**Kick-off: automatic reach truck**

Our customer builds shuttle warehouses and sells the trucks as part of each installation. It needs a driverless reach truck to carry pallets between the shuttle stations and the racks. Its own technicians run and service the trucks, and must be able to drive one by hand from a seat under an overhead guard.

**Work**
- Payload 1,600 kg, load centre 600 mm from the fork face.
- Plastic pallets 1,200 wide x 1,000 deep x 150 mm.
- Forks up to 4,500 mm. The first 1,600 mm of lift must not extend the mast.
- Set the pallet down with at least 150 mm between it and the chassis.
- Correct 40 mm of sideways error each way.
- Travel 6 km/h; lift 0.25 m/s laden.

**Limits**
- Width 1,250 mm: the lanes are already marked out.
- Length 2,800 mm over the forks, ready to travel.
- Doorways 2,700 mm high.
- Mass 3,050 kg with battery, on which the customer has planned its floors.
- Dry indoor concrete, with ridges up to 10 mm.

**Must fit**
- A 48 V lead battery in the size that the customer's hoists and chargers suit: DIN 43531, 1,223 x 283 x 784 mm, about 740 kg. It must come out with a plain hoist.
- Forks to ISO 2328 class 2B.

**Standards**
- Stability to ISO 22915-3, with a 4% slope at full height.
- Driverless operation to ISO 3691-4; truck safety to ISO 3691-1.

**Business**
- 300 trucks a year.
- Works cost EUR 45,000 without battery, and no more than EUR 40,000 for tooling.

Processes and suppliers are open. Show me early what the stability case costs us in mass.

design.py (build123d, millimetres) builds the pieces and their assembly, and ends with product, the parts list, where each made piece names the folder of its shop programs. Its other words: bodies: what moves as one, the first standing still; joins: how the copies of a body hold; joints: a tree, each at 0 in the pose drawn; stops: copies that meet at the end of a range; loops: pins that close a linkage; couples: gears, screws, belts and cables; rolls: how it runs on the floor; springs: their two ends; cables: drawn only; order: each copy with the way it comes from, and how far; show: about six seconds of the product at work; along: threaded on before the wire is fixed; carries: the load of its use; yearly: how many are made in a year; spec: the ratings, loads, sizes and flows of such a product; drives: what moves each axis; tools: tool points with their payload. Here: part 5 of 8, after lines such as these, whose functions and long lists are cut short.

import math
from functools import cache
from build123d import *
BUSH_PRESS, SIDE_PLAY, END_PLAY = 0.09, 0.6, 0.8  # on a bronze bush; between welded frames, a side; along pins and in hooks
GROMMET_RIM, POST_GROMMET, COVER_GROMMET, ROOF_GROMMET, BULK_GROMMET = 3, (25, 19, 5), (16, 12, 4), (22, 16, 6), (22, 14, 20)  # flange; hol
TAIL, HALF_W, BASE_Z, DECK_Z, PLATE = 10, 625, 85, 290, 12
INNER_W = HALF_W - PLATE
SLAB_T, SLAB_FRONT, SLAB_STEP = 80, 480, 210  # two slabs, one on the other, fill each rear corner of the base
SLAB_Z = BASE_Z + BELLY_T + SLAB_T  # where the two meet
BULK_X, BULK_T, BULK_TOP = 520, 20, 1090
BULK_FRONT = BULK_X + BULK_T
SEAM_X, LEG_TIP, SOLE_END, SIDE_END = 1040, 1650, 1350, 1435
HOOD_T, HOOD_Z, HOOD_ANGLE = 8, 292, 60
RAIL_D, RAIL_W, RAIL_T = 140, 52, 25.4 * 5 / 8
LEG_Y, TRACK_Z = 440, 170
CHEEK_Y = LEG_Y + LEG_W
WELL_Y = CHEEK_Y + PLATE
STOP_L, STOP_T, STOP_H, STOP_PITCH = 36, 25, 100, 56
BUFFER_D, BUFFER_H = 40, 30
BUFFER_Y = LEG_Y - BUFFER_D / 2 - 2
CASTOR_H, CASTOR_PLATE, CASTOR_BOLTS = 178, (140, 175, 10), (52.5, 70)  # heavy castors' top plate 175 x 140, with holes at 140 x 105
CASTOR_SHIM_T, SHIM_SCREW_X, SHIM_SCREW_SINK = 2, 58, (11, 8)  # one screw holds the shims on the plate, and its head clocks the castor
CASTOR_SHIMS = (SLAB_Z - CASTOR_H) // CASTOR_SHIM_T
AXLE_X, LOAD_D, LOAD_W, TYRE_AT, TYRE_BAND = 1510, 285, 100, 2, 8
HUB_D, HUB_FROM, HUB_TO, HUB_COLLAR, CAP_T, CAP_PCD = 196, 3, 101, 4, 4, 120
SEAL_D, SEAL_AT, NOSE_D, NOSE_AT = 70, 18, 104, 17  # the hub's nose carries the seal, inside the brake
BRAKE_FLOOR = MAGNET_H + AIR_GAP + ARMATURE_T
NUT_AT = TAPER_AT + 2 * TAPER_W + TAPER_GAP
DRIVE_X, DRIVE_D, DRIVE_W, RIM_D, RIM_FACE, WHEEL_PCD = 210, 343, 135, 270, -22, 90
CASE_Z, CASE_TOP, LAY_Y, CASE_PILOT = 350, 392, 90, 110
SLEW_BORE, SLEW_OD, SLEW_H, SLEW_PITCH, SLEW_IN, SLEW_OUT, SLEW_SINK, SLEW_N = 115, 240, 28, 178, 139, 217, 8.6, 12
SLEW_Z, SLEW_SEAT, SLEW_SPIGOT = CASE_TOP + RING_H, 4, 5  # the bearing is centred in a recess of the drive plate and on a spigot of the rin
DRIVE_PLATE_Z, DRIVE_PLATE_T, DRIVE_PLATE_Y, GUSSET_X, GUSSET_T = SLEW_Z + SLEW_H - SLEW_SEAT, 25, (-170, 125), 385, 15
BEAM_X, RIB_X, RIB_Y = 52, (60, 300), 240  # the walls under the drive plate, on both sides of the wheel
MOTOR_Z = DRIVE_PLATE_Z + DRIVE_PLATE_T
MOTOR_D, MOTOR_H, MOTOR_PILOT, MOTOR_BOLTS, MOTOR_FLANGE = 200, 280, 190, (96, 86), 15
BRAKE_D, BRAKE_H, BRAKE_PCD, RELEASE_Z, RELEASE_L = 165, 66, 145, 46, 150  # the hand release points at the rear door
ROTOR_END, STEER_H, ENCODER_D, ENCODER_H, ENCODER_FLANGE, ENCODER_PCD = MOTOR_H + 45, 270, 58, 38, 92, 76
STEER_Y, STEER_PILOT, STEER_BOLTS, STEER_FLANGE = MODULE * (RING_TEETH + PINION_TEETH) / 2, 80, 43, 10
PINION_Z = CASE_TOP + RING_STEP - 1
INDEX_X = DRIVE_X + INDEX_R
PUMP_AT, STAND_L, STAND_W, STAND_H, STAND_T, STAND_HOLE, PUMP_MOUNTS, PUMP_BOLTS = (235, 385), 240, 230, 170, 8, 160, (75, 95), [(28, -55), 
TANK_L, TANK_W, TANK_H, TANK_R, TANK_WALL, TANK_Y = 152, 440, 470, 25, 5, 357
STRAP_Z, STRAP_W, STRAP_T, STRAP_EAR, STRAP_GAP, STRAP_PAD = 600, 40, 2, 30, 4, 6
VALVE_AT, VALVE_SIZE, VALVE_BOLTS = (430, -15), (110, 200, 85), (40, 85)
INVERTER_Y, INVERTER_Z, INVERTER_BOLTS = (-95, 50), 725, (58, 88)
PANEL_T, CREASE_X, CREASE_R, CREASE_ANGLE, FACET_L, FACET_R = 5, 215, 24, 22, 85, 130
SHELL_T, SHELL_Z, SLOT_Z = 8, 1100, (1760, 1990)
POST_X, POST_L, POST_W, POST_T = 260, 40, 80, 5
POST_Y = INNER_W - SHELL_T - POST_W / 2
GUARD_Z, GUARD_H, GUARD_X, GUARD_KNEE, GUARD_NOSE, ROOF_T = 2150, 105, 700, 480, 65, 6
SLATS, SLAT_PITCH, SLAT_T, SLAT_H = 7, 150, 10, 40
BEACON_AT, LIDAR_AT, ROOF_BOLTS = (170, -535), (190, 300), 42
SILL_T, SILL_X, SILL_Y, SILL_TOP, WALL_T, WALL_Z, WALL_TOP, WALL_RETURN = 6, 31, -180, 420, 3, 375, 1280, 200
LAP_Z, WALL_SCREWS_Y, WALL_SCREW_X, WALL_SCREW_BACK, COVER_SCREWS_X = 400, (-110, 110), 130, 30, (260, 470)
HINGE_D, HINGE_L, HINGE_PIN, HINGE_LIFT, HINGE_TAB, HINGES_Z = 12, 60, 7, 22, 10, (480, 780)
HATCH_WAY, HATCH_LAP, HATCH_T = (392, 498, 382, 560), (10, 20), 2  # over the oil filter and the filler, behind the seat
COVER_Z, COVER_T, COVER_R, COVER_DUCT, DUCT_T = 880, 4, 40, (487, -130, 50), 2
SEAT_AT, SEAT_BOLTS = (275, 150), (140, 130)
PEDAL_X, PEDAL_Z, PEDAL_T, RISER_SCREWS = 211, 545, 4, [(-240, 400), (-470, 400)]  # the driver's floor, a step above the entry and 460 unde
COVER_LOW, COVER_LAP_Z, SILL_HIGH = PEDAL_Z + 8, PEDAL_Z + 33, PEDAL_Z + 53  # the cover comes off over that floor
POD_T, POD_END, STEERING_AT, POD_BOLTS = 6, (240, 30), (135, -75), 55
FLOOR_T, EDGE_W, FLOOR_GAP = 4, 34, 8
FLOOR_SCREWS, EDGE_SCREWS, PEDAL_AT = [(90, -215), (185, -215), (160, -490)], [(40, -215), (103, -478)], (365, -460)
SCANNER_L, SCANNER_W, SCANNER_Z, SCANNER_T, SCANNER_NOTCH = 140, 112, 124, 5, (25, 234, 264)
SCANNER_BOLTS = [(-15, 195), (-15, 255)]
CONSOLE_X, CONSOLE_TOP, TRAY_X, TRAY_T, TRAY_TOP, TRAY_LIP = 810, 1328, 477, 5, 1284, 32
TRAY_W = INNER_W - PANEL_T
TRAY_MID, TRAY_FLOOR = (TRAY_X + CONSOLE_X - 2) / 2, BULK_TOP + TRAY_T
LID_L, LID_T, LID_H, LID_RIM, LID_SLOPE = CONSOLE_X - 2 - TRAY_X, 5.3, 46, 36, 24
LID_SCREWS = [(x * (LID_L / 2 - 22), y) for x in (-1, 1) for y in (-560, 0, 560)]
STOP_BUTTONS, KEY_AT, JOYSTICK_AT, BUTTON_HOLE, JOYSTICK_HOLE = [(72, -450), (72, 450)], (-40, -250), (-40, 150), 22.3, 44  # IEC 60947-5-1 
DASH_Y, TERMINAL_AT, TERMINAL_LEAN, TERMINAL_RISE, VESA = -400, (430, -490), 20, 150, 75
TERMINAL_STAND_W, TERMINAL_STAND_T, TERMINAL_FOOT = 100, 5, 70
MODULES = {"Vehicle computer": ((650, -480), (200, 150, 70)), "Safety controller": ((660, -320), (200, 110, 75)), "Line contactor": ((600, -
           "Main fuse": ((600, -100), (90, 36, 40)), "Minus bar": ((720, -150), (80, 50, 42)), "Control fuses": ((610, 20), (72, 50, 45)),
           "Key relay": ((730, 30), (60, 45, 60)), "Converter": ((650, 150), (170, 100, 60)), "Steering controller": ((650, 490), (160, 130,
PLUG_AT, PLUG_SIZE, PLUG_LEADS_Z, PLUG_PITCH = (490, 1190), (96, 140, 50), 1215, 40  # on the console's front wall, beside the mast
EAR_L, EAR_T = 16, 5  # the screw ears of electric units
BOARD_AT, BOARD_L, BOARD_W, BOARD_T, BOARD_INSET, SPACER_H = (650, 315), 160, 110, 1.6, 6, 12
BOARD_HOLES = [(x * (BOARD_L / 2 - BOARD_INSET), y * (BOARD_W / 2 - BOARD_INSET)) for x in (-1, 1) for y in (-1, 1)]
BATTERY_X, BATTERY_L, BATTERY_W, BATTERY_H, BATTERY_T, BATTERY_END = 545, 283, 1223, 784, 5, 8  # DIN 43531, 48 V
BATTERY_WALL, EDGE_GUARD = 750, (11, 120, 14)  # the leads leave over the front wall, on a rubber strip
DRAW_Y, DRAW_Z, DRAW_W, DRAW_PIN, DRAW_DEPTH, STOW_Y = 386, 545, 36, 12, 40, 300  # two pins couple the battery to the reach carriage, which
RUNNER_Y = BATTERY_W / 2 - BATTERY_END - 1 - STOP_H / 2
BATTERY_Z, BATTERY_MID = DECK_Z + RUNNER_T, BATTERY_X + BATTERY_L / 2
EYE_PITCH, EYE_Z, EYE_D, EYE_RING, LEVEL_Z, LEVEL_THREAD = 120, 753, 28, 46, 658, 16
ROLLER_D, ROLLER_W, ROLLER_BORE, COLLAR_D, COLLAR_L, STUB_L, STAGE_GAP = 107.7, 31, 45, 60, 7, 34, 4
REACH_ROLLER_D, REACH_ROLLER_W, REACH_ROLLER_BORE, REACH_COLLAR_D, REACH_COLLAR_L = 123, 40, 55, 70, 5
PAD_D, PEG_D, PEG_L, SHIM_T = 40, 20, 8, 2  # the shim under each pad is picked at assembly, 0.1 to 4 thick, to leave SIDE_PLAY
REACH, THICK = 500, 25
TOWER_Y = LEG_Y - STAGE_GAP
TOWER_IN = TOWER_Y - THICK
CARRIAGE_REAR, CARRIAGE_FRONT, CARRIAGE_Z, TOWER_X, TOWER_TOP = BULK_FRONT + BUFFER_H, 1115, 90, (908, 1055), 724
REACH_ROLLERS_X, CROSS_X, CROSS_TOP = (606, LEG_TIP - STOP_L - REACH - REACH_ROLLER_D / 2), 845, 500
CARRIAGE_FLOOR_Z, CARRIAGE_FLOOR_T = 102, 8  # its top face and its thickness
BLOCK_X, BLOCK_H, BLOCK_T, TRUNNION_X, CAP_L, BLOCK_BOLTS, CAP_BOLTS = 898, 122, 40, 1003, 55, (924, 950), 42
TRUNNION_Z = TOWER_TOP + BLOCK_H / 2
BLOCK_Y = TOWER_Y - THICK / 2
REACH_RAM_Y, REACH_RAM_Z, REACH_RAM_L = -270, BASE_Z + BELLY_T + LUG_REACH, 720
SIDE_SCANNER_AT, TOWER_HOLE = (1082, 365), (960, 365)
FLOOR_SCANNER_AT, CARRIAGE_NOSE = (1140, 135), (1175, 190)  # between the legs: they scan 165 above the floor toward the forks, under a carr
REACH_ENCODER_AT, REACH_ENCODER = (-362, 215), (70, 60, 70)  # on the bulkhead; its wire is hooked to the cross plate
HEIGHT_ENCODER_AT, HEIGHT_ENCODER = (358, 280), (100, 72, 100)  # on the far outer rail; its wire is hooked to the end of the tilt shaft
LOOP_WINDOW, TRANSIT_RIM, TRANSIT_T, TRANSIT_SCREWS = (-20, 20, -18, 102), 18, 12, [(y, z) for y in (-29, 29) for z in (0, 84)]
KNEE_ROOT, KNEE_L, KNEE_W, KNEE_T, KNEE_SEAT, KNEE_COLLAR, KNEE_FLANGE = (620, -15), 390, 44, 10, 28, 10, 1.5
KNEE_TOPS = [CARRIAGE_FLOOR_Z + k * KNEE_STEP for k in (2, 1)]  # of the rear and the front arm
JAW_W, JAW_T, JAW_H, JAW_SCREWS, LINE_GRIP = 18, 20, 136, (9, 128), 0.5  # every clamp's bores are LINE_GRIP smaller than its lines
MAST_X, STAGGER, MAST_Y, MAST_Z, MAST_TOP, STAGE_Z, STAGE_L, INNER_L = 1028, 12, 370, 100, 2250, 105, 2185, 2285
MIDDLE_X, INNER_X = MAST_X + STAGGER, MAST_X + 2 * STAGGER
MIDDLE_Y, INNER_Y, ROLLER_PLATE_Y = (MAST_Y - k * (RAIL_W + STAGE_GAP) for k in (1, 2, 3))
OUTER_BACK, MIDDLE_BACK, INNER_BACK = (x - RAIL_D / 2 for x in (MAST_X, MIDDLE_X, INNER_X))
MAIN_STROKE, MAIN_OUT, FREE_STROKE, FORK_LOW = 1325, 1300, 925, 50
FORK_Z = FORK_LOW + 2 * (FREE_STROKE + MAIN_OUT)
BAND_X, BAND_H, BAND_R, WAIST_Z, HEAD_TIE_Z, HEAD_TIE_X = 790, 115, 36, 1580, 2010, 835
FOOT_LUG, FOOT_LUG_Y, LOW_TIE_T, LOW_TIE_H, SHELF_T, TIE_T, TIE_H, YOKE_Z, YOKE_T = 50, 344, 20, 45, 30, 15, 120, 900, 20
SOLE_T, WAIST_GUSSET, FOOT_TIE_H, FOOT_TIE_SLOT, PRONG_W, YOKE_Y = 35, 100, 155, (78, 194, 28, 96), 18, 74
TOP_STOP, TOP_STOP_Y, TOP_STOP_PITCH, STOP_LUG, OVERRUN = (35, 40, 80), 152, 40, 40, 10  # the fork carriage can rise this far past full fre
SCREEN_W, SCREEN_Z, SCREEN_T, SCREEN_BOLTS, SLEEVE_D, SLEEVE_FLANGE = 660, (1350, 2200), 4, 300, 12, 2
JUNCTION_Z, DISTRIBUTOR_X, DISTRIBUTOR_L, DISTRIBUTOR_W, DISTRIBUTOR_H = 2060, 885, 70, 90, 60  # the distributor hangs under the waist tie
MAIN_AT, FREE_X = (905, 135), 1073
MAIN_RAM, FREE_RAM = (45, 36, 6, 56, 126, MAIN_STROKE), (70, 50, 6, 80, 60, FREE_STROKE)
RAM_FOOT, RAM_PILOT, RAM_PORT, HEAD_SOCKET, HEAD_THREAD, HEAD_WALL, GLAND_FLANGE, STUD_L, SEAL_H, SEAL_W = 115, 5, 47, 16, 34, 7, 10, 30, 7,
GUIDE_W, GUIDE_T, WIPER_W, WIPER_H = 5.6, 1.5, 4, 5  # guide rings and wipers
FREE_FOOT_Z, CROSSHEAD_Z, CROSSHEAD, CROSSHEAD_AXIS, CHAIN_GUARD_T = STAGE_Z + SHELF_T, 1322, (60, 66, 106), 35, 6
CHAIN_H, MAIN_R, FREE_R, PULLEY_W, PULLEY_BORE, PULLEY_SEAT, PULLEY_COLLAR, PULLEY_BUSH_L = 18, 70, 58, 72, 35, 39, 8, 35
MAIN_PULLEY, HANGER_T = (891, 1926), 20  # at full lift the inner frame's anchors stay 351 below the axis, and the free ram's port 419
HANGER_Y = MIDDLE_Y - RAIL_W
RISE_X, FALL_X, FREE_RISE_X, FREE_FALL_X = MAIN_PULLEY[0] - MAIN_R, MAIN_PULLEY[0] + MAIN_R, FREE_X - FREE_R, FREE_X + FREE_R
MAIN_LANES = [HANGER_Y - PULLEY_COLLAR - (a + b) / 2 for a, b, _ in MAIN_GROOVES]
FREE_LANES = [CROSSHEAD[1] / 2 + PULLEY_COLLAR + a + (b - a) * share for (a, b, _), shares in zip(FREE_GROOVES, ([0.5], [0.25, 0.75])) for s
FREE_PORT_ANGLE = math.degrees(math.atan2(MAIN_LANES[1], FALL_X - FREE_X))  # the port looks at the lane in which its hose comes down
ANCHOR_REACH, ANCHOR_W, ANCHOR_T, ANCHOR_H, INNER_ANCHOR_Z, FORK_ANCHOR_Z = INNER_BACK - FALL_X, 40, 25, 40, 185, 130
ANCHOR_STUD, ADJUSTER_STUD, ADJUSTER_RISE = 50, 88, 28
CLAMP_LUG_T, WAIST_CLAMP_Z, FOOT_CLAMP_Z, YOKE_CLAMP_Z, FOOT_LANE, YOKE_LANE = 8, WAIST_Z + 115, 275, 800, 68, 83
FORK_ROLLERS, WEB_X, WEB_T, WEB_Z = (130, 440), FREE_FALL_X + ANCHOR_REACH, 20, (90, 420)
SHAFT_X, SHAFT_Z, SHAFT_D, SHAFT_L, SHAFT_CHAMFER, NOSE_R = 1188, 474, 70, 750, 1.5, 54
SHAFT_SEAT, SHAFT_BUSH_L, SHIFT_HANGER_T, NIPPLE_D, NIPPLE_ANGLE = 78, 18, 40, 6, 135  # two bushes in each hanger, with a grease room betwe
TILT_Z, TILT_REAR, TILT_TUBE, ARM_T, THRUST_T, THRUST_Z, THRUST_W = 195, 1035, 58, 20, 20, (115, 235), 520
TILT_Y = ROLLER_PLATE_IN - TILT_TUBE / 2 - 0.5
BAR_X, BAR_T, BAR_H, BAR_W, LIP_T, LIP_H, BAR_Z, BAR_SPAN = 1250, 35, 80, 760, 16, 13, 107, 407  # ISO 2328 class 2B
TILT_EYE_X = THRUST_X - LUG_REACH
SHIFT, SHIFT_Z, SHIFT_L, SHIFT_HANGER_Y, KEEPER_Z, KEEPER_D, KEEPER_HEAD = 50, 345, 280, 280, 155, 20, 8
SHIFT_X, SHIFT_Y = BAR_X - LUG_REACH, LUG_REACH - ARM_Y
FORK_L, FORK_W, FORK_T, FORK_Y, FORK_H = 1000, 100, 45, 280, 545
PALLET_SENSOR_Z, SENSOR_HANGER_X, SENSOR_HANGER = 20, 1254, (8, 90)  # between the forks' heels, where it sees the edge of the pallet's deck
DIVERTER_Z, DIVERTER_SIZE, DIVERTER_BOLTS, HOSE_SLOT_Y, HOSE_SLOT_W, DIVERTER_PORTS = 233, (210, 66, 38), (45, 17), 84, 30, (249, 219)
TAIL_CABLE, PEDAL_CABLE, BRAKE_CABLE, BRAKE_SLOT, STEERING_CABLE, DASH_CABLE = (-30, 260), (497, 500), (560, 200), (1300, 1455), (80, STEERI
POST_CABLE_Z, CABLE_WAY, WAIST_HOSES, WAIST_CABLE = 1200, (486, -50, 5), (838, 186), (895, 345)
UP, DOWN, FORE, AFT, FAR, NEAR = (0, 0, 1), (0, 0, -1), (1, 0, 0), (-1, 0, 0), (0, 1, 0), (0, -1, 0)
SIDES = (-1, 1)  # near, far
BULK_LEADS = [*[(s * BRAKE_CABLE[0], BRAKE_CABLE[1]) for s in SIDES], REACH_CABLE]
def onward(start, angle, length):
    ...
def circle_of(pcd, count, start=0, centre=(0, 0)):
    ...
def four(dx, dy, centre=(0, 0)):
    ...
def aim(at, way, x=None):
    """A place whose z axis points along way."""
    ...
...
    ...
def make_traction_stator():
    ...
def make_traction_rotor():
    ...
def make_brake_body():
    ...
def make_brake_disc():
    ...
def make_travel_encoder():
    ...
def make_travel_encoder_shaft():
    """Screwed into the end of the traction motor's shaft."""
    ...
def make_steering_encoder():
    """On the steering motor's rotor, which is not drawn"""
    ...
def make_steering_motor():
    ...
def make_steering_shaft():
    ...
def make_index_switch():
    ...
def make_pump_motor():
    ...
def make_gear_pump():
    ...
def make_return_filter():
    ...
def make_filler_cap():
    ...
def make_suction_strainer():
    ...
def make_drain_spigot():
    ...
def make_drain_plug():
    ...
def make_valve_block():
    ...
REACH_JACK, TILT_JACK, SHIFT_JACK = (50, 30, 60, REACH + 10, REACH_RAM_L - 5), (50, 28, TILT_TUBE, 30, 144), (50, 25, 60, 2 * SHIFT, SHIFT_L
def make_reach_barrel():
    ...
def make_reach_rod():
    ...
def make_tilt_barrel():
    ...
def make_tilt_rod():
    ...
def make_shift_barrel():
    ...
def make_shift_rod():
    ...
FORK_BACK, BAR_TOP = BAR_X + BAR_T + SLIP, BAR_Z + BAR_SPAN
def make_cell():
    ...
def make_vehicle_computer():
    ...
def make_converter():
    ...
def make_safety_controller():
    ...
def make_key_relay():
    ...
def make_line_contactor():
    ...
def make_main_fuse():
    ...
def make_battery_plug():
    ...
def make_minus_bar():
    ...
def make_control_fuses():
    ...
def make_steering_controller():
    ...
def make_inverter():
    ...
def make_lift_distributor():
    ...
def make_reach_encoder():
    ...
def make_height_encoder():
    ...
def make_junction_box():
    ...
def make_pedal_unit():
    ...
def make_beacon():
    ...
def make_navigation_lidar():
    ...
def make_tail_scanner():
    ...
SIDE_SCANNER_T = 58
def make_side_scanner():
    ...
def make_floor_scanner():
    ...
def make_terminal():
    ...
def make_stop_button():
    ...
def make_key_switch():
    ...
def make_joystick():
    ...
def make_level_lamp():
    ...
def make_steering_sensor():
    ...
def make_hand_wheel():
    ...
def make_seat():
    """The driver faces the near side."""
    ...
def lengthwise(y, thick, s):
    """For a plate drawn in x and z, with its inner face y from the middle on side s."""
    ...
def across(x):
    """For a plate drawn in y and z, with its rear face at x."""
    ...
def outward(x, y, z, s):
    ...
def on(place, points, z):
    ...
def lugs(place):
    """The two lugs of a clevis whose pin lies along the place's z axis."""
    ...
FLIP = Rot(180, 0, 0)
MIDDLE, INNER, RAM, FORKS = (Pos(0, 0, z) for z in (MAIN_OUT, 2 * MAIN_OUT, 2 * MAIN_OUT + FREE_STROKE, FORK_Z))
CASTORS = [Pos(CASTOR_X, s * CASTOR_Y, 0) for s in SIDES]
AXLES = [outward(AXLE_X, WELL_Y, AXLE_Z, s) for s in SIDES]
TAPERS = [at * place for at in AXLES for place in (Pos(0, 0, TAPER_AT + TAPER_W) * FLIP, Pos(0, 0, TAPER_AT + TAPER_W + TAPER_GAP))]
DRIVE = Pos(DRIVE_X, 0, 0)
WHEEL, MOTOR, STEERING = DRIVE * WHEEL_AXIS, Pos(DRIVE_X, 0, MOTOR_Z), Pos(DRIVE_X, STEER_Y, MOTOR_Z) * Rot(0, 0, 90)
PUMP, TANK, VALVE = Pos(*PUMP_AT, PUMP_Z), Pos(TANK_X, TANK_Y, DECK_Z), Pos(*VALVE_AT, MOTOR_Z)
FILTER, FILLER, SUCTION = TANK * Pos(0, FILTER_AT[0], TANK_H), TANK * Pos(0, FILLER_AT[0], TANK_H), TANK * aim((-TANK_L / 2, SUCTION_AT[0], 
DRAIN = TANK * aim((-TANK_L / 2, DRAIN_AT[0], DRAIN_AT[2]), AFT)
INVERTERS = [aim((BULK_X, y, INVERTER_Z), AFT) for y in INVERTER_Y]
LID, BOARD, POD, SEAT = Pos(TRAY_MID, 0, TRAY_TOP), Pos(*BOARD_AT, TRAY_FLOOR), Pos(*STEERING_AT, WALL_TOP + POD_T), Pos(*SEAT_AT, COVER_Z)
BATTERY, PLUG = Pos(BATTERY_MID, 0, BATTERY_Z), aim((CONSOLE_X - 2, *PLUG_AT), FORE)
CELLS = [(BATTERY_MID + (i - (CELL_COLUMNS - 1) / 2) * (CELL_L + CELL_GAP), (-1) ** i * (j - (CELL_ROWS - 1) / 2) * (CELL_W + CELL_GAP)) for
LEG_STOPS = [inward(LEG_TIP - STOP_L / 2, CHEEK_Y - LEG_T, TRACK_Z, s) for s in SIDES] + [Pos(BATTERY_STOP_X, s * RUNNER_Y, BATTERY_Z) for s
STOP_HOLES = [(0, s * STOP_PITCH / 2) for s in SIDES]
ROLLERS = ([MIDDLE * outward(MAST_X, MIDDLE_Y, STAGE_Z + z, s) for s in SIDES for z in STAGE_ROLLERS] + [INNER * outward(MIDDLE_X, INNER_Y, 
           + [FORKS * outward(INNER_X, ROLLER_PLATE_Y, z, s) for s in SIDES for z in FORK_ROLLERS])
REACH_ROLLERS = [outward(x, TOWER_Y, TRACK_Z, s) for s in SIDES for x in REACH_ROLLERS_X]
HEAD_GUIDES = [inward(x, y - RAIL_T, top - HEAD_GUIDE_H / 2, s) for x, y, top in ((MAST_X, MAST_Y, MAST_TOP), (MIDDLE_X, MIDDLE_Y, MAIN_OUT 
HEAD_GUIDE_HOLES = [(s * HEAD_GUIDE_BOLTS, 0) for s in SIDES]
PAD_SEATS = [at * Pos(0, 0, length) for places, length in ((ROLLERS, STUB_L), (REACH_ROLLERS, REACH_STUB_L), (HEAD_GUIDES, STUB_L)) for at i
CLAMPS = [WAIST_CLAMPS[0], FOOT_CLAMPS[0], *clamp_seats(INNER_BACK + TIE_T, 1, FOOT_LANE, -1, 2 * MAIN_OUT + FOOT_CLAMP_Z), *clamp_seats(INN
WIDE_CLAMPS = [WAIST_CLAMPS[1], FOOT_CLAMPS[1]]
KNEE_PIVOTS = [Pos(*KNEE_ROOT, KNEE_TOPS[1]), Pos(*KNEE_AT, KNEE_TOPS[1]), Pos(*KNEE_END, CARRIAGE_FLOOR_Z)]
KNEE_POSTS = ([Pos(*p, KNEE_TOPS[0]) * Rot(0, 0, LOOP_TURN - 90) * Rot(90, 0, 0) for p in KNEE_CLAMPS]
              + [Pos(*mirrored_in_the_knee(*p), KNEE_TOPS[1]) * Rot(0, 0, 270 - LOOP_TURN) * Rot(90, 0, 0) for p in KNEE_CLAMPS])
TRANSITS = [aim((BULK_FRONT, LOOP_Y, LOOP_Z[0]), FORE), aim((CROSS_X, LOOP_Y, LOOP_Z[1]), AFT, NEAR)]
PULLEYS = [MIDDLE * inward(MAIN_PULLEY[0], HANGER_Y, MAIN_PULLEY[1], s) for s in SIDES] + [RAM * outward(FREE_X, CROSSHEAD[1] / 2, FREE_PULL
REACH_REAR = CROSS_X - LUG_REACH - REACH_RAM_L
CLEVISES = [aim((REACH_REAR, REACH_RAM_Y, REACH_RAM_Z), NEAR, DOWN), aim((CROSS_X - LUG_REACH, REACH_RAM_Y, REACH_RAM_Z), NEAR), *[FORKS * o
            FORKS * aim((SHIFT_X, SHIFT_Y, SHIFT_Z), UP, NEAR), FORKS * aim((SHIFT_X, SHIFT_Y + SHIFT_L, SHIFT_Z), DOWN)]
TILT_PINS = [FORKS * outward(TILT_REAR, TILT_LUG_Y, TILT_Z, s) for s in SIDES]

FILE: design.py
REACH_CYLINDER, SHIFT_CYLINDER = Pos(REACH_REAR, REACH_RAM_Y, REACH_RAM_Z), FORKS * aim((SHIFT_X, SHIFT_Y, SHIFT_Z), FORE)
TILT_CYLINDERS = [FORKS * Pos(TILT_REAR, s * TILT_Y, TILT_Z) for s in SIDES]
MAIN_FEET, FREE_FOOT = [Pos(MAIN_AT[0], s * MAIN_AT[1], MAST_Z) * Rot(0, 0, -90 * s) for s in SIDES], INNER * Pos(FREE_X, 0, FREE_FOOT_Z) * Rot(0, 0, FREE_PORT_ANGLE)
RAMS = [*[(at, MAIN_RAM) for at in MAIN_FEET], (FREE_FOOT, FREE_RAM)]
MAIN_TOP, FREE_TOP, PISTON_LOW = Pos(0, 0, ram_top(MAIN_RAM)), Pos(0, 0, ram_top(FREE_RAM)), RAM_FOOT + RAM_PILOT
# each anchor's seat and the thickness of the plate under it: outer frame, inner frame, yoke, fork carriage
ANCHORS = ([((RISE_X, s * MAIN_LANES[0], WAIST_Z + THICK), THICK) for s in SIDES] + [((FALL_X, s * MAIN_LANES[0], 2 * MAIN_OUT + INNER_ANCHOR_Z + ANCHOR_T), ANCHOR_T) for s in SIDES]
           + [((FREE_RISE_X, s * FREE_LANES[0], 2 * MAIN_OUT + YOKE_Z + YOKE_T), YOKE_T) for s in SIDES] + [((FREE_FALL_X, s * FREE_LANES[0], FORK_Z + FORK_ANCHOR_Z + ANCHOR_T), ANCHOR_T) for s in SIDES])
ADJUSTERS, FIXED_ANCHORS = ANCHORS[:2] + ANCHORS[4:6], ANCHORS[2:4] + ANCHORS[6:]
BLOCKS = [Pos(TRUNNION_X, s * BLOCK_Y, TRUNNION_Z) * Rot(90, 0, 0) for s in SIDES]
SIDE_SCANNERS = [aim((SIDE_SCANNER_AT[0], s * TOWER_Y, SIDE_SCANNER_AT[1]), (0, s, 0), (-s, 0, 0)) for s in SIDES]
FLOOR_SCANNERS = [aim((FLOOR_SCANNER_AT[0], s * TOWER_IN, FLOOR_SCANNER_AT[1]), (0, -s, 0), (s, 0, 0)) for s in SIDES]
TOP_TIE = INNER * Pos(INNER_BACK, 0, STAGE_Z + INNER_L - TIE_H)
SHAFT_HANGERS = [FORKS * Pos(SHAFT_X, 0, SHAFT_Z) * lengthwise(SHIFT_HANGER_Y, SHIFT_HANGER_T, s) for s in SIDES]
DIVERTER, KEEPER = FORKS * aim((WEB_X + WEB_T, 0, DIVERTER_Z), FORE), FORKS * aim((BAR_X, 0, KEEPER_Z), AFT)
ENCODERS = [MOTOR * Pos(0, 0, MOTOR_H + BRAKE_H), STEERING * Pos(0, 0, STEER_H)]
REACH_SENSOR, HEIGHT_SENSOR = aim((BULK_FRONT, *REACH_ENCODER_AT), FORE, UP), aim((MAST_X + RAIL_D / 2, *HEIGHT_ENCODER_AT), FORE, UP)
WIRE_EYES = [aim((CROSS_X, *REACH_ENCODER_AT), AFT), FORKS * aim((SHAFT_X, SHAFT_L / 2, SHAFT_Z), FAR, UP)]
PALLET_SENSOR, FORK_PLACES = FORKS * aim((SENSOR_HANGER_X + SENSOR_HANGER[0], 0, PALLET_SENSOR_Z), FORE), [FORKS * Pos(FORK_BACK, s * FORK_Y, 0) for s in SIDES]
CAMERA, JUNCTION = FORKS * Pos(BAR_X + BAR_T / 2, 0, BAR_Z + BAR_H) * Rot(0, 0, 90), aim((OUTER_BACK, MAST_Y - RAIL_W / 2, JUNCTION_Z), AFT, UP)
TERMINAL_WAY = (0, *onward((0, 0), TERMINAL_LEAN, 1))
DISTRIBUTOR, PEDALS, ROOF_Z = aim((DISTRIBUTOR_X, 0, WAIST_Z), DOWN), Pos(*PEDAL_AT, PEDAL_Z), GUARD_Z + ROOF_T
EARED = [(REACH_SENSOR, REACH_ENCODER[0]), (HEIGHT_SENSOR, HEIGHT_ENCODER[0]), (CAMERA, CAMERA_L), (JUNCTION, JUNCTION_L), (DISTRIBUTOR, DISTRIBUTOR_L), (PALLET_SENSOR, SENSOR_L)]

if __name__ == "__main__":
    assembly = Compound(children=[
        Pos(0, 0, BASE_Z) * make_belly_plate(),  # Belly plate-1
        Pos(0, 0, BASE_Z) * make_skirt(),  # Skirt-1
        Pos(0, 0, SLAB_Z) * FLIP * make_near_well_slab(),  # Near well slab-1
        Pos(0, 0, SLAB_Z - SLAB_T) * make_far_well_slab(),  # Far well slab-1
        Pos(0, 0, SLAB_Z + SLAB_T) * FLIP * make_near_corner_slab(),  # Near corner slab-1
        Pos(0, 0, SLAB_Z) * make_far_corner_slab(),  # Far corner slab-1
        Pos(0, 0, DECK_Z - PLATE) * make_deck(),  # Deck-1
        Pos(0, 0, DECK_Z) * make_counterweight(),  # Counterweight-1
        across(BULK_X) * make_bulkhead(),  # Bulkhead-1
        Pos(DRIVE_X, 0, DRIVE_PLATE_Z) * make_drive_plate(),  # Drive plate-1
        aim((GUSSET_X, DRIVE_PLATE_Y[1] - 5, DECK_Z), NEAR) * make_drive_gusset(),  # Drive gusset-1
        aim((BEAM_X, DRIVE_PLATE_Y[0] + GUSSET_T, DECK_Z), NEAR) * make_drive_beam(),  # Drive beam-1
        aim((RIB_X[0], RIB_Y, DECK_Z), NEAR) * make_drive_rib(),  # Drive rib-1
        aim((BULK_FRONT, -CHEEK_Y, TRACK_Z), FORE, DOWN) * make_leg_rail(),  # Leg rail-1
        aim((BULK_FRONT, CHEEK_Y, TRACK_Z), FORE, UP) * make_far_leg_rail(),  # Far leg rail-1
        *[lengthwise(CHEEK_Y, PLATE, s) * make_leg_cheek() for s in SIDES],  # Leg cheek
        *[Pos(SEAM_X, 0, BASE_Z) * lengthwise(INNER_W, PLATE, s) * make_leg_side() for s in SIDES],  # Leg side
        *[lengthwise(CHEEK_Y, HALF_W - CHEEK_Y, s) * make_leg_hood() for s in SIDES],  # Leg hood
        *[Pos(BULK_FRONT, s * (CHEEK_Y + INNER_W) / 2, DECK_Z - HOOD_T) * make_leg_deck() for s in SIDES],  # Leg deck
        *[Pos(BULK_FRONT, s * (WELL_Y + INNER_W) / 2, BASE_Z) * make_leg_sole() for s in SIDES],  # Leg sole
        *[Pos(BATTERY_X, s * RUNNER_Y, DECK_Z) * make_battery_runner() for s in SIDES],  # Battery runner
        *[at * make_leg_stop() for at in LEG_STOPS[:2]],  # Leg stop
        *[at * turn * make_battery_stop() for at, turn in zip(LEG_STOPS[2:], (Pos(0, 0, STOP_T) * FLIP, Pos(0, 0, 0)))],  # Battery stop
        *[p * screw("Leg stop screw") for at in LEG_STOPS[:2] for p in on(at, STOP_HOLES, STOP_T)],  # Leg stop screw
        *[p * screw("Battery stop screw") for at in LEG_STOPS[2:] for p in on(at, STOP_HOLES, STOP_T)],  # Battery stop screw
        *[at * make_castor_plate() for at in CASTORS],  # Castor plate
        *[at * make_castor_fork() for at in CASTORS],  # Castor fork
        *[at * make_castor_arm() for at in CASTORS],  # Castor arm
        *[at * SPRING_AXIS * make_castor_spring() for at in CASTORS],  # Castor spring
        *[at * CASTOR_AXLE * make_castor_hub() for at in CASTORS],  # Castor hub
        *[at * CASTOR_AXLE * make_castor_tyre() for at in CASTORS],  # Castor tyre
        *[at * Pos(0, 0, CASTOR_H + k * CASTOR_SHIM_T) * make_castor_shim() for at in CASTORS for k in range(CASTOR_SHIMS)],  # Castor shim
        *[at * Pos(SHIM_SCREW_X, 0, SLAB_Z) * screw("Shim screw") for at in CASTORS],  # Shim screw
        *[p * FLIP * screw("Stabiliser screw") for at in CASTORS for p in on(at, four(*CASTOR_BOLTS), CASTOR_H - CASTOR_PLATE[2])],  # Stabiliser screw
        *[aim((BULK_FRONT, s * BUFFER_Y, TRACK_Z), FORE) * make_rubber_buffer() for s in SIDES],  # Rubber buffer
        *[at * make_rubber_buffer() for at in on(PUMP, four(*PUMP_MOUNTS), -BUFFER_H)],  # Rubber buffer
        # load wheels
        *[at * make_stub_axle() for at in AXLES],  # Stub axle
        *[at * make_load_hub() for at in AXLES],  # Load hub
        *[at * Pos(0, 0, TYRE_AT) * make_load_tyre() for at in AXLES],  # Load tyre
        *[at * Pos(0, 0, TYRE_AT) * make_tyre_band() for at in AXLES],  # Tyre band
        *[at * make_taper_cup() for at in TAPERS],  # Taper cup
        *[at * make_taper_cone() for at in TAPERS],  # Taper cone
        *[at * Pos(0, 0, SEAL_AT) * make_hub_seal() for at in AXLES],  # Hub seal
        *[at * Pos(0, 0, NUT_AT) * make_axle_nut() for at in AXLES],  # Axle nut
        *[at * make_leg_brake_magnet() for at in AXLES],  # Leg brake magnet
        *[at * Pos(0, 0, BRAKE_FLOOR) * FLIP * make_leg_brake_armature() for at in AXLES],  # Leg brake armature
        *[at * Pos(0, 0, HUB_TO) * make_hub_cap() for at in AXLES],  # Hub cap
        *[p * screw("Hub cap screw") for at in AXLES for p in on(at, circle_of(CAP_PCD, 4, 45), HUB_TO + CAP_T)],  # Hub cap screw
        # body and guard
        make_near_panel(),  # Near panel-1
        make_far_panel(),  # Far panel-1
        Pos(0, 0, SHELL_Z) * make_near_post_shell(),  # Near post shell-1
        Pos(0, 0, SHELL_Z) * make_far_post_shell(),  # Far post shell-1
        *[Pos(*p, DECK_Z) * make_post() for p in POST_AT],  # Post
        *[Pos(POST_X, 0, GUARD_Z) * lengthwise(INNER_W - PLATE, PLATE, s) * make_guard_side() for s in SIDES],  # Guard side
        Pos(SHELL_END[0], 0, GUARD_Z - GUARD_H) * make_guard_rear(),  # Guard rear-1
        Pos(GUARD_X - PLATE / 2, 0, GUARD_Z - GUARD_NOSE) * make_guard_front(),  # Guard front-1
        *[Pos(SHELL_END[0] + PLATE, (k - SLATS // 2) * SLAT_PITCH, GUARD_Z) * make_guard_slat() for k in range(SLATS)],  # Guard slat
        Pos(0, 0, GUARD_Z) * make_roof_plate(),  # Roof plate-1
        Pos(*BEACON_AT, ROOF_Z) * make_beacon(),  # Beacon-1
        Pos(*LIDAR_AT, ROOF_Z) * make_navigation_lidar(),  # Navigation lidar-1
        *[Pos(x, y + s * ROOF_BOLTS, ROOF_Z + EAR_T) * screw("Roof screw") for x, y in (BEACON_AT, LIDAR_AT) for s in SIDES],  # Roof screw
        make_sill(),  # Sill-1
        make_rear_wall(),  # Rear wall-1
        *[at * Pos(0, 0, WALL_T) * screw("Wall screw") for at in WALL_SCREWS],  # Wall screw
        make_rear_door(),  # Rear door-1
        *[Pos(*HINGE_AT, z) * make_hinge_pin() for z in HINGES_Z],  # Hinge pin
        *[Pos(*HINGE_AT, z) * make_hinge_sleeve() for z in HINGES_Z],  # Hinge sleeve
        LATCH * make_latch_housing(),  # Latch housing-1
        LATCH * make_latch_cam(),  # Latch cam-1
        Pos(0, 0, WALL_TOP) * make_steering_shelf(),  # Steering shelf-1
        POD * make_steering_sensor(),  # Steering sensor-1
        POD * make_hand_wheel(),  # Hand wheel-1
        *[POD * Pos(s * POD_BOLTS, 0, 10) * screw("Pod screw") for s in SIDES],  # Pod screw
        *[Pos(0, 0, COVER_Z - COVER_T - PLATE) * at * make_ledge() for at in LEDGES],  # Ledge
        *[Pos(0, 0, PEDAL_Z - PEDAL_T - PLATE) * at * make_ledge() for at in PEDAL_LEDGES],  # Ledge
        make_motor_cover(),  # Motor cover-1
        Pos(0, 0, COVER_Z) * make_oil_hatch(),  # Oil hatch-1
        *[Pos(*p, COVER_Z + HATCH_T) * make_hatch_screw() for p in HATCH_SCREWS],  # Hatch screw

        *[aim((x, SILL_Y - COVER_T, COVER_LAP_Z), NEAR) * screw("Cover front screw") for x in COVER_SCREWS_X],  # Cover front screw
        *[Pos(*p, COVER_Z) * screw("Cover top screw") for p in LEDGE_SCREWS],  # Cover top screw
        SEAT * make_seat(),  # Seat-1
        *[at * FLIP * screw("Seat screw") for at in on(SEAT, four(*SEAT_BOLTS), -COVER_T)],  # Seat screw
        Pos(COVER_DUCT[0], 0, COVER_Z + 2) * make_cable_duct(),  # Cable duct-1
        Pos(0, 0, DECK_Z) * make_floor_plate(),  # Floor plate-1
        Pos(0, 0, DECK_Z) * make_step_edge(),  # Step edge-1
        *[Pos(*p, DECK_Z + FLOOR_T) * screw("Floor screw") for p in FLOOR_SCREWS + EDGE_SCREWS],  # Floor screw
        make_pedal_floor(),  # Pedal floor-1
        *[aim((PEDAL_X, *p), AFT) * screw("Floor screw") for p in RISER_SCREWS],  # Floor screw
        *[Pos(*p, PEDAL_Z) * screw("Cover top screw") for p in PEDAL_LEDGE_SCREWS],  # Cover top screw
        PEDALS * make_pedal_unit(),  # Pedal unit-1
        *[at * screw("Pedal screw") for at in on(PEDALS, ears((0, 0), PEDAL_L), EAR_T)],  # Pedal screw
        *[lengthwise(SCANNER_W / 2, SCANNER_T, s) * make_scanner_cheek() for s in SIDES],  # Scanner cheek
        Pos(TAIL, 0, DECK_Z) * make_scanner_roof(),  # Scanner roof-1
        make_tail_scanner(),  # Tail scanner-1
        *[outward(x, SCANNER_W / 2 + SCANNER_T, z, s) * screw("Tail scanner screw") for s in SIDES for x, z in SCANNER_BOLTS],  # Tail scanner screw
        # console
        *[lengthwise(TRAY_W, PANEL_T, s) * make_console_cheek() for s in SIDES],  # Console cheek
        Pos(0, 0, BULK_TOP) * make_console_tray(),  # Console tray-1
        LID * make_console_lid(),  # Console lid-1
        *[at * screw("Lid screw") for at in on(LID, LID_SCREWS, LID_T)],  # Lid screw
        *[at * make_stop_button() for at in on(LID, STOP_BUTTONS, LID_H)],  # Stop button
        LID * Pos(*KEY_AT, LID_H) * make_key_switch(),  # Key switch-1
        *[at * FLIP * make_panel_nut() for at in on(LID, [*STOP_BUTTONS, KEY_AT], LID_H - LID_T)],  # Panel nut
        LATCH * Pos(0, 0, -WALL_T) * FLIP * make_panel_nut(),  # Panel nut-4
        LID * Pos(*JOYSTICK_AT, LID_H) * make_joystick(),  # Joystick-1
        LID * Pos(*JOYSTICK_AT, LID_H - LID_T) * FLIP * make_joystick_nut(),  # Joystick nut-1
        Pos(0, 0, CONSOLE_TOP - PANEL_T) * make_dash_plate(),  # Dash plate-1
        Pos(*TERMINAL_AT, CONSOLE_TOP) * make_terminal_stand(),  # Terminal stand-1
        *[Pos(*p, CONSOLE_TOP + TERMINAL_STAND_T) * screw("Stand screw") for p in TERMINAL_FEET],  # Stand screw
        TERMINAL_FACE * make_terminal(),  # Terminal-1
        *[at * FLIP * screw("Terminal screw") for at in on(TERMINAL_FACE, four(VESA / 2, VESA / 2), -TERMINAL_STAND_T)],  # Terminal screw
        Pos(*MODULES["Vehicle computer"][0], TRAY_FLOOR) * make_vehicle_computer(),  # Vehicle computer-1
        Pos(*MODULES["Safety controller"][0], TRAY_FLOOR) * make_safety_controller(),  # Safety controller-1
        Pos(*MODULES["Line contactor"][0], TRAY_FLOOR) * make_line_contactor(),  # Line contactor-1
        Pos(*MODULES["Main fuse"][0], TRAY_FLOOR) * make_main_fuse(),  # Main fuse-1
        Pos(*MODULES["Minus bar"][0], TRAY_FLOOR) * make_minus_bar(),  # Minus bar-1
        Pos(*MODULES["Control fuses"][0], TRAY_FLOOR) * make_control_fuses(),  # Control fuses-1
        Pos(*MODULES["Key relay"][0], TRAY_FLOOR) * make_key_relay(),  # Key relay-1
        Pos(*MODULES["Converter"][0], TRAY_FLOOR) * make_converter(),  # Converter-1
        Pos(*MODULES["Steering controller"][0], TRAY_FLOOR) * make_steering_controller(),  # Steering controller-1
        *[Pos(*p, TRAY_FLOOR + EAR_T) * screw("Module screw") for at, size in MODULES.values() for p in ears(at, size[0])],  # Module screw
        PLUG * make_battery_plug(),  # Battery plug-1
        *[at * screw("Module screw") for at in on(PLUG, ears((0, 0), PLUG_SIZE[0]), EAR_T)],  # Module screw
        *[at * make_board_spacer() for at in on(BOARD, BOARD_HOLES, 0)],  # Board spacer
        BOARD * Pos(0, 0, SPACER_H) * make_valve_board(),  # Valve board-1
        *[at * screw("Board screw") for at in on(BOARD, BOARD_HOLES, SPACER_H + BOARD_T)],  # Board screw
        *[aim((x, s * POST_Y, POST_CABLE_Z), way) * make_post_grommet() for x, way in ((POST_X, FORE), (TRAY_X, AFT)) for s in SIDES],  # Post grommet
        Pos(*DASH_CABLE, CONSOLE_TOP) * make_post_grommet(),  # Post grommet-5
        *[aim((CONSOLE_X - 2 - TRAY_T, PLUG_AT[0] + s * PLUG_PITCH / 2, PLUG_LEADS_Z), AFT) * make_post_grommet() for s in SIDES],  # Post grommet
        *[Pos(*p, COVER_Z) * make_cover_grommet() for p in (STEERING_CABLE, SEAT_AT)],  # Cover grommet
        Pos(*PEDAL_GROMMET, PEDAL_Z) * make_cover_grommet(),  # Cover grommet-3
        *[Pos(*p, ROOF_Z) * make_roof_grommet() for p in POST_AT],  # Roof grommet
        aim((PEDAL_CABLE[0], SILL_Y, PEDAL_CABLE[1]), NEAR) * make_roof_grommet(),  # Roof grommet-3
        *[aim((BULK_X, *p), AFT) * make_bulkhead_grommet() for p in BULK_LEADS],  # Bulkhead grommet
        # battery
        *[BATTERY * Rot(0, 0, turn) * make_tray_half() for turn in (180, 0)],  # Tray half
        *[BATTERY * lengthwise(BATTERY_W / 2 - BATTERY_END, BATTERY_END, s) * make_battery_end() for s in SIDES],  # Battery end
        *[BATTERY * outward(k * EYE_PITCH / 2, BATTERY_W / 2, EYE_Z, s) * make_lifting_eye() for s in SIDES for k in SIDES],  # Lifting eye
        *[BATTERY * outward(0, BATTERY_W / 2, LEVEL_Z, s) * make_level_lamp() for s in SIDES],  # Level lamp
        *[Pos(*p, BATTERY_Z + BATTERY_T) * make_cell() for p in CELLS],  # Cell
        BATTERY * Pos((BATTERY_L - BATTERY_T) / 2, PLUG_AT[0], BATTERY_WALL) * make_edge_guard(),  # Edge guard-1
        *[Pos(CROSS_X + THICK / 2, s * DRAW_Y, DRAW_Z + 3) * make_draw_lug() for s in SIDES],  # Draw lug
        *[Pos(CROSS_X + THICK / 2, s * STOW_Y, CROSS_TOP) * make_draw_pin() for s in SIDES],  # Draw pin
        # drive unit
        DRIVE * Pos(0, 0, SLEW_Z) * make_slew_outer_ring(),  # Slew outer ring-1
        DRIVE * Pos(0, 0, SLEW_Z) * make_slew_inner_ring(),  # Slew inner ring-1
        *[at * FLIP * screw("Slew screw") for at in on(DRIVE, circle_of(SLEW_OUT, SLEW_N, 15), SLEW_Z + SLEW_SINK)],  # Slew screw
        *[at * screw("Gearbox screw") for at in on(DRIVE, circle_of(SLEW_IN, SLEW_N), SLEW_Z + SLEW_H - SLEW_SINK)],  # Gearbox screw
        DRIVE * Pos(0, 0, CASE_TOP) * make_ring_gear(),  # Ring gear-1
        DRIVE * make_gearbox_housing(),  # Gearbox housing-1
        DRIVE * make_gearbox_input(),  # Gearbox input-1
        DRIVE * Pos(0, LAY_Y, 0) * make_gearbox_layshaft(),  # Gearbox layshaft-1
        WHEEL * make_gearbox_output(),  # Gearbox output-1
        WHEEL * make_drive_rim(),  # Drive rim-1
        WHEEL * make_drive_tyre(),  # Drive tyre-1
        *[at * FLIP * screw("Wheel bolt") for at in on(WHEEL, circle_of(WHEEL_PCD, 5), RIM_FACE - 12)],  # Wheel bolt
        MOTOR * make_traction_stator(),  # Traction stator-1
        MOTOR * make_traction_rotor(),  # Traction rotor-1
        *[at * screw("Traction motor screw") for at in on(MOTOR, four(*MOTOR_BOLTS), MOTOR_FLANGE)],  # Traction motor screw
        MOTOR * Pos(0, 0, MOTOR_H) * make_brake_body(),  # Brake body-1
        MOTOR * Pos(0, 0, MOTOR_H) * make_brake_disc(),  # Brake disc-1
        *[at * screw("Brake screw") for at in on(MOTOR, circle_of(BRAKE_PCD, 3, 90), MOTOR_H + BRAKE_H)],  # Brake screw
        STEERING * make_steering_motor(),  # Steering motor-1
        STEERING * make_steering_shaft(),  # Steering shaft-1
        STEERING * Pos(0, 0, PINION_Z - MOTOR_Z) * make_steering_pinion(),  # Steering pinion-1
        *[at * screw("Steering motor screw") for at in on(STEERING, four(STEER_BOLTS, STEER_BOLTS), STEER_FLANGE)],  # Steering motor screw
        Pos(INDEX_X, 0, MOTOR_Z) * make_index_switch(),  # Index switch-1
        ENCODERS[0] * make_travel_encoder(),  # Travel encoder-1
        ENCODERS[0] * make_travel_encoder_shaft(),  # Travel encoder shaft-1
        ENCODERS[1] * make_steering_encoder(),  # Steering encoder-1
        *[p * screw("Encoder screw") for at in ENCODERS for p in on(at, ENCODER_SCREWS, EAR_T)],  # Encoder screw
        # hydraulic supply and inverters
        Pos(*PUMP_AT, DECK_Z) * make_pump_stand(),  # Pump stand-1
        PUMP * make_pump_motor(),  # Pump motor-1
        PUMP * make_gear_pump(),  # Gear pump-1
        *[at * screw("Pump motor screw") for at in on(PUMP, four(*PUMP_MOUNTS), MOTOR_FLANGE)],  # Pump motor screw
        *[at * FLIP * screw("Pump screw") for at in on(PUMP, PUMP_BOLTS, -12)],  # Pump screw
        TANK * make_oil_tank(),  # Oil tank-1
        FILTER * make_filter_bush(),  # Filter bush-1
        FILLER * make_filler_bush(),  # Filler bush-1
        SUCTION * make_suction_bush(),  # Suction bush-1
        FILTER * Pos(0, 0, GROMMET_RIM) * make_return_filter(),  # Return filter-1
        FILLER * Pos(0, 0, GROMMET_RIM) * make_filler_cap(),  # Filler cap-1
        SUCTION * Pos(0, 0, GROMMET_RIM) * make_suction_strainer(),  # Suction strainer-1
        DRAIN * make_drain_bush(),  # Drain bush-1
        DRAIN * Pos(0, 0, GROMMET_RIM) * make_drain_spigot(),  # Drain spigot-1
        DRAIN_PLUG * make_drain_plug(),  # Drain plug-1
        Pos(BULK_X, TANK_Y, STRAP_Z) * make_tank_strap(),  # Tank strap-1
        Pos(BULK_X - TANK_L - STRAP_GAP, TANK_Y, STRAP_Z) * make_strap_pad(),  # Strap pad-1
        *[aim((BULK_X - STRAP_T, y, STRAP_Z), AFT) * screw("Strap screw") for y in STRAP_BOLTS],  # Strap screw
        VALVE * make_valve_block(),  # Valve block-1
        *[at * screw("Valve screw") for at in on(VALVE, four(*VALVE_BOLTS), VALVE_SIZE[2])],  # Valve screw
        *[at * make_inverter() for at in INVERTERS],  # Inverter
        *[p * screw("Inverter screw") for at in INVERTERS for p in on(at, four(*INVERTER_BOLTS), 10)],  # Inverter screw
        # rollers, clevises and small cylinders
        *[at * make_roller_stub() for at in ROLLERS],  # Roller stub
        *[at * Pos(0, 0, COLLAR_L) * make_mast_roller() for at in ROLLERS],  # Mast roller
        *[at * make_reach_stub() for at in REACH_ROLLERS],  # Reach stub
        *[at * Pos(0, 0, REACH_COLLAR_L) * make_reach_roller() for at in REACH_ROLLERS],  # Reach roller
        *[at * make_head_guide() for at in HEAD_GUIDES],  # Head guide
        *[p * FLIP * screw("Outer guide screw") for at in HEAD_GUIDES[:2] for p in on(at, HEAD_GUIDE_HOLES, -RAIL_T - PLATE)],  # Outer guide screw
        *[p * FLIP * screw("Middle guide screw") for at in HEAD_GUIDES[2:] for p in on(at, HEAD_GUIDE_HOLES, -RAIL_T)],  # Middle guide screw
        *[at * make_pad_shim() for at in PAD_SEATS],  # Pad shim
        *[at * Pos(0, 0, SHIM_T) * make_thrust_pad() for at in PAD_SEATS],  # Thrust pad
        *[p * make_clevis_lug() for at in CLEVISES for p in lugs(at)],  # Clevis lug
        *[at * Pos(0, 0, -SHORT_GRIP / 2) * make_clevis_pin() for at in CLEVISES],  # Clevis pin
        *[at * make_tilt_pin() for at in TILT_PINS],  # Tilt pin
        *[at * Pos(0, 0, SHORT_GRIP / 2 + END_PLAY + 0.05) * make_pin_circlip() for at in CLEVISES],  # Pin circlip
        *[at * Pos(0, 0, LONG_GRIP + END_PLAY + 0.05) * make_pin_circlip() for at in TILT_PINS],  # Pin circlip
        STEERING * Pos(0, 0, PINION_Z - MOTOR_Z - 1.25) * make_pin_circlip(),  # Pin circlip-9
        *[at * Pos(0, 0, KNEE_CLIP + 0.05) * make_pin_circlip() for at in KNEE_PIVOTS],  # Pin circlip
        REACH_CYLINDER * make_reach_barrel(),  # Reach barrel-1
        REACH_CYLINDER * Pos(REACH_RAM_L - REACH_JACK[4], 0, 0) * make_reach_rod(),  # Reach rod-1
        *[at * make_tilt_barrel() for at in TILT_CYLINDERS],  # Tilt barrel
        *[at * Pos(TILT_EYE_X - TILT_REAR - TILT_JACK[4], 0, 0) * make_tilt_rod() for at in TILT_CYLINDERS],  # Tilt rod
        SHIFT_CYLINDER * make_shift_barrel(),  # Shift barrel-1
        SHIFT_CYLINDER * Pos(SHIFT, 0, 0) * make_shift_rod(),  # Shift rod-1
        # reach carriage
        *[lengthwise(TOWER_IN, THICK, s) * make_carriage_side() for s in SIDES],  # Carriage side
        across(CROSS_X) * make_cross_plate(),  # Cross plate-1
        Pos(CARRIAGE_REAR, 0, CARRIAGE_FLOOR_Z - CARRIAGE_FLOOR_T) * make_carriage_floor(),  # Carriage floor-1
        *[outward(TOWER_HOLE[0], TOWER_Y, TOWER_HOLE[1], s) * make_plate_grommet() for s in SIDES],  # Plate grommet
        REACH_SENSOR * make_reach_encoder(),  # Reach encoder-1
        *[at * make_wire_eye() for at in WIRE_EYES],  # Wire eye
        *[at * make_mast_block() for at in BLOCKS],  # Mast block
        *[at * Rot(0, 0, 180) * make_mast_cap() for at in BLOCKS],  # Mast cap
        *[Pos(x, s * BLOCK_Y, TOWER_TOP + BLOCK_H) * screw("Block screw") for s in SIDES for x in BLOCK_BOLTS],  # Block screw
        *[aim((TRUNNION_X + CAP_L, s * BLOCK_Y, TRUNNION_Z + k * CAP_BOLTS), FORE) * screw("Cap screw") for s in SIDES for k in SIDES],  # Cap screw
        *[aim((CROSS_X, s * FOOT_LUG_Y, MAST_Z + FOOT_LUG / 2), AFT) * screw("Mast foot bolt") for s in SIDES],  # Mast foot bolt
        *[at * make_side_scanner() for at in SIDE_SCANNERS],  # Side scanner
        *[at * make_floor_scanner() for at in FLOOR_SCANNERS],  # Floor scanner
        *[at * Pos(s * 18, -25, SIDE_SCANNER_T) * screw("Side scanner screw") for at in SIDE_SCANNERS + FLOOR_SCANNERS for s in SIDES],  # Side scanner screw
        # hose knee
        *[at * make_line_transit() for at in TRANSITS],  # Line transit
        *[p * screw("Transit screw") for at in TRANSITS for p in on(at, TRANSIT_SCREWS, TRANSIT_T)],  # Transit screw
        KNEE_PIVOTS[0] * Rot(0, 0, 180) * make_knee_bracket(),  # Knee bracket-1
        *[at * make_knee_stub() for at in KNEE_PIVOTS],  # Knee stub
        *[at * Pos(0, 0, KNEE_COLLAR + KNEE_FLANGE) * make_knee_bush() for at in KNEE_PIVOTS],  # Knee bush
        *[Pos(*p, z - KNEE_T / 2) * Rot(0, turn, 0) * make_knee_arm() for p, z, turn in zip((KNEE_ROOT, KNEE_END), KNEE_TOPS, (0, 180))],  # Knee arm
        *[at * make_knee_post() for at in KNEE_POSTS],  # Knee post
        *[at * Rot(0, turn, 0) * make_knee_jaw() for at in KNEE_POSTS for turn in (0, 180)],  # Knee jaw
        *[at * aim((-JAW_W, z, 0), AFT) * screw("Jaw screw") for at in KNEE_POSTS for z in JAW_SCREWS],  # Jaw screw
        # outer frame
        Pos(MAST_X, -MAST_Y, MAST_Z) * make_near_outer_rail(),  # Near outer rail-1
        Pos(MAST_X, MAST_Y, MAST_Z) * Rot(0, 0, 180) * make_far_outer_rail(),  # Far outer rail-1

        Pos(0, 0, MAST_Z - SOLE_T) * make_mast_sole(),  # Mast sole-1
        *[aim((CROSS_X + THICK, s * FOOT_LUG_Y, MAST_Z + FOOT_LUG / 2), AFT) * make_mast_foot_lug() for s in SIDES],  # Mast foot lug
        Pos(0, 0, WAIST_Z) * make_waist_tie(),  # Waist tie-1
        *[Pos(OUTER_BACK, 0, WAIST_Z) * lengthwise(MAST_Y - RAIL_W + 2, PLATE, s) * make_waist_gusset() for s in SIDES],  # Waist gusset
        Pos(0, 0, MAST_TOP - BAND_H) * make_top_band(),  # Top band-1
        *[outward(TRUNNION_X, MAST_Y, TRUNNION_Z, s) * make_trunnion() for s in SIDES],  # Trunnion
        *[outward(TRUNNION_X, BLOCK_Y - BLOCK_T / 2, TRUNNION_Z, s) * make_trunnion_bush() for s in SIDES],  # Trunnion bush
        across(BAND_X - SCREEN_T) * make_mast_screen(),  # Mast screen-1
        *[aim((BAND_X - SCREEN_T, *p), AFT) * make_screen_sleeve() for p in SCREEN_SCREWS],  # Screen sleeve
        *[aim((BAND_X - SCREEN_T - SLEEVE_FLANGE, *p), AFT) * screw("Screen screw") for p in SCREEN_SCREWS],  # Screen screw
        JUNCTION * make_junction_box(),  # Junction box-1
        DISTRIBUTOR * make_lift_distributor(),  # Lift distributor-1
        HEIGHT_SENSOR * make_height_encoder(),  # Height encoder-1
        *[Pos(WAIST_HOSES[0], s * WAIST_HOSES[1], WAIST_Z + THICK) * make_plate_grommet() for s in SIDES],  # Plate grommet
        *[Pos(RISE_X - ANCHOR_REACH - CLAMP_LUG_T / 2, s * MAIN_LANES[2], WAIST_CLAMP_Z) * Rot(0, 0, 90 * s) * make_clamp_lug() for s in SIDES],  # Clamp lug
        # middle and inner frames
        MIDDLE * Pos(MIDDLE_X, -MIDDLE_Y, STAGE_Z) * make_near_stage_rail(),  # Near stage rail-1
        MIDDLE * Pos(MIDDLE_X, MIDDLE_Y, STAGE_Z) * Rot(0, 0, 180) * make_far_stage_rail(),  # Far stage rail-1
        INNER * Pos(INNER_X, -INNER_Y, STAGE_Z) * make_near_inner_rail(),  # Near inner rail-1
        INNER * Pos(INNER_X, INNER_Y, STAGE_Z) * Rot(0, 0, 180) * make_far_inner_rail(),  # Far inner rail-1
        MIDDLE * Pos(MIDDLE_BACK - LOW_TIE_T / 2, 0, STAGE_Z) * make_middle_foot_tie(),  # Middle foot tie-1
        MIDDLE * Pos(0, 0, HEAD_TIE_Z) * make_head_tie(),  # Head tie-1
        *[MIDDLE * Pos(MAIN_PULLEY[0], 0, MAIN_PULLEY[1]) * lengthwise(HANGER_Y, HANGER_T, s) * make_pulley_hanger() for s in SIDES],  # Pulley hanger
        INNER * Pos(INNER_X, 0, STAGE_Z) * make_ram_shelf(),  # Ram shelf-1
        INNER * Pos(0, 0, FREE_FOOT_Z) * across(INNER_BACK) * make_inner_foot_tie(),  # Inner foot tie-1
        INNER * Pos(INNER_BACK, 0, YOKE_Z) * make_inner_tie(),  # Inner tie-1
        TOP_TIE * make_top_tie(),  # Top tie-1
        *[TOP_TIE * Pos(TIE_T, s * TOP_STOP_Y, 0) * make_top_stop() for s in SIDES],  # Top stop
        *[TOP_TIE * aim((0, s * TOP_STOP_Y, z), AFT) * screw("Top stop screw") for s in SIDES for z in TOP_STOP_SCREWS],  # Top stop screw
        INNER * Pos(FREE_X, 0, YOKE_Z) * make_ram_yoke(),  # Ram yoke-1
        *[Pos(*at) * Pos(0, 0, -thick) * make_anchor_lug() for at, thick in FIXED_ANCHORS],  # Anchor lug
        *[Pos(*at) * make_chain_anchor() for at, thick in FIXED_ANCHORS],  # Chain anchor
        *[Pos(*at) * Pos(0, 0, ADJUSTER_RISE) * make_chain_adjuster() for at, thick in ADJUSTERS],  # Chain adjuster
        *[Pos(*at) * make_jam_nut() for at, thick in ADJUSTERS],  # Jam nut
        *[Pos(*at) * Pos(0, 0, -thick) * FLIP * make_anchor_nut() for at, thick in ANCHORS],  # Anchor nut
        *[at * make_pulley_stub() for at in PULLEYS],  # Pulley stub
        *[at * Pos(0, 0, PULLEY_COLLAR + 0.15) * make_chain_pulley() for at in PULLEYS[:2]],  # Chain pulley
        *[at * Pos(0, 0, PULLEY_COLLAR + 0.15) * make_free_pulley() for at in PULLEYS[2:]],  # Free pulley
        *[at * Pos(0, 0, PULLEY_COLLAR + 0.15 + z) * make_pulley_bush() for at in PULLEYS for z in (0, PULLEY_W - PULLEY_BUSH_L)],  # Pulley bush
        *[at * Pos(0, 0, PULLEY_CLIP + 0.05) * make_pulley_circlip() for at in PULLEYS],  # Pulley circlip
        *[at * make_clamp_base() for at in CLAMPS],  # Clamp base
        *[at * make_clamp_cap() for at in CLAMPS],  # Clamp cap
        *[at * make_wide_clamp_base() for at in WIDE_CLAMPS],  # Wide clamp base
        *[at * make_wide_clamp_cap() for at in WIDE_CLAMPS],  # Wide clamp cap
        *[at * head * Pos(0, 0, -SUNK) * screw("Clamp screw") for at in CLAMPS + WIDE_CLAMPS for head in CLAMP_HEADS],  # Clamp screw
        # lift rams
        *[at * make_main_foot() for at in MAIN_FEET],  # Main foot
        *[at * Pos(0, 0, RAM_FOOT) * make_main_barrel() for at in MAIN_FEET],  # Main barrel
        *[at * MAIN_TOP * make_main_head() for at in MAIN_FEET],  # Main head
        *[at * MAIN_TOP * make_main_gland() for at in MAIN_FEET],  # Main gland
        *[at * MAIN_TOP * Pos(0, 0, GLAND_SEAL_Z + SEAL_H + 1) * FLIP * make_main_rod_seal() for at in MAIN_FEET],  # Main rod seal
        *[at * MAIN_TOP * Pos(0, 0, GLAND_GUIDE_Z + 0.1) * make_main_rod_guide() for at in MAIN_FEET],  # Main rod guide
        *[at * MAIN_TOP * Pos(0, 0, GLAND_TOP - WIPER_H) * make_main_wiper() for at in MAIN_FEET],  # Main wiper
        *[MIDDLE * at * Pos(0, 0, PISTON_LOW + z + 0.1) * make_main_piston_guide() for at in MAIN_FEET for z in piston_guides(MAIN_RAM[4])],  # Main piston guide
        *[MIDDLE * at * Pos(0, 0, PISTON_LOW) * make_main_piston() for at in MAIN_FEET],  # Main piston
        *[MIDDLE * at * Pos(0, 0, PISTON_LOW + PISTON_SEAL_Z + SEAL_H + 1) * FLIP * make_main_piston_seal() for at in MAIN_FEET],  # Main piston seal
        *[MIDDLE * at * Pos(0, 0, MAIN_ROD_Z - MAST_Z) * make_main_rod() for at in MAIN_FEET],  # Main rod
        *[MIDDLE * Pos(MAIN_AT[0], s * MAIN_AT[1], HEAD_TIE_Z + THICK) * screw("Ram head bolt") for s in SIDES],  # Ram head bolt
        FREE_FOOT * make_free_foot(),  # Free foot-1
        FREE_FOOT * Pos(0, 0, RAM_FOOT) * make_free_barrel(),  # Free barrel-1
        FREE_FOOT * FREE_TOP * make_free_head(),  # Free head-1
        FREE_FOOT * FREE_TOP * make_free_gland(),  # Free gland-1
        FREE_FOOT * FREE_TOP * Pos(0, 0, GLAND_SEAL_Z + SEAL_H + 1) * FLIP * make_free_rod_seal(),  # Free rod seal-1
        FREE_FOOT * FREE_TOP * Pos(0, 0, GLAND_GUIDE_Z + 0.1) * make_free_rod_guide(),  # Free rod guide-1
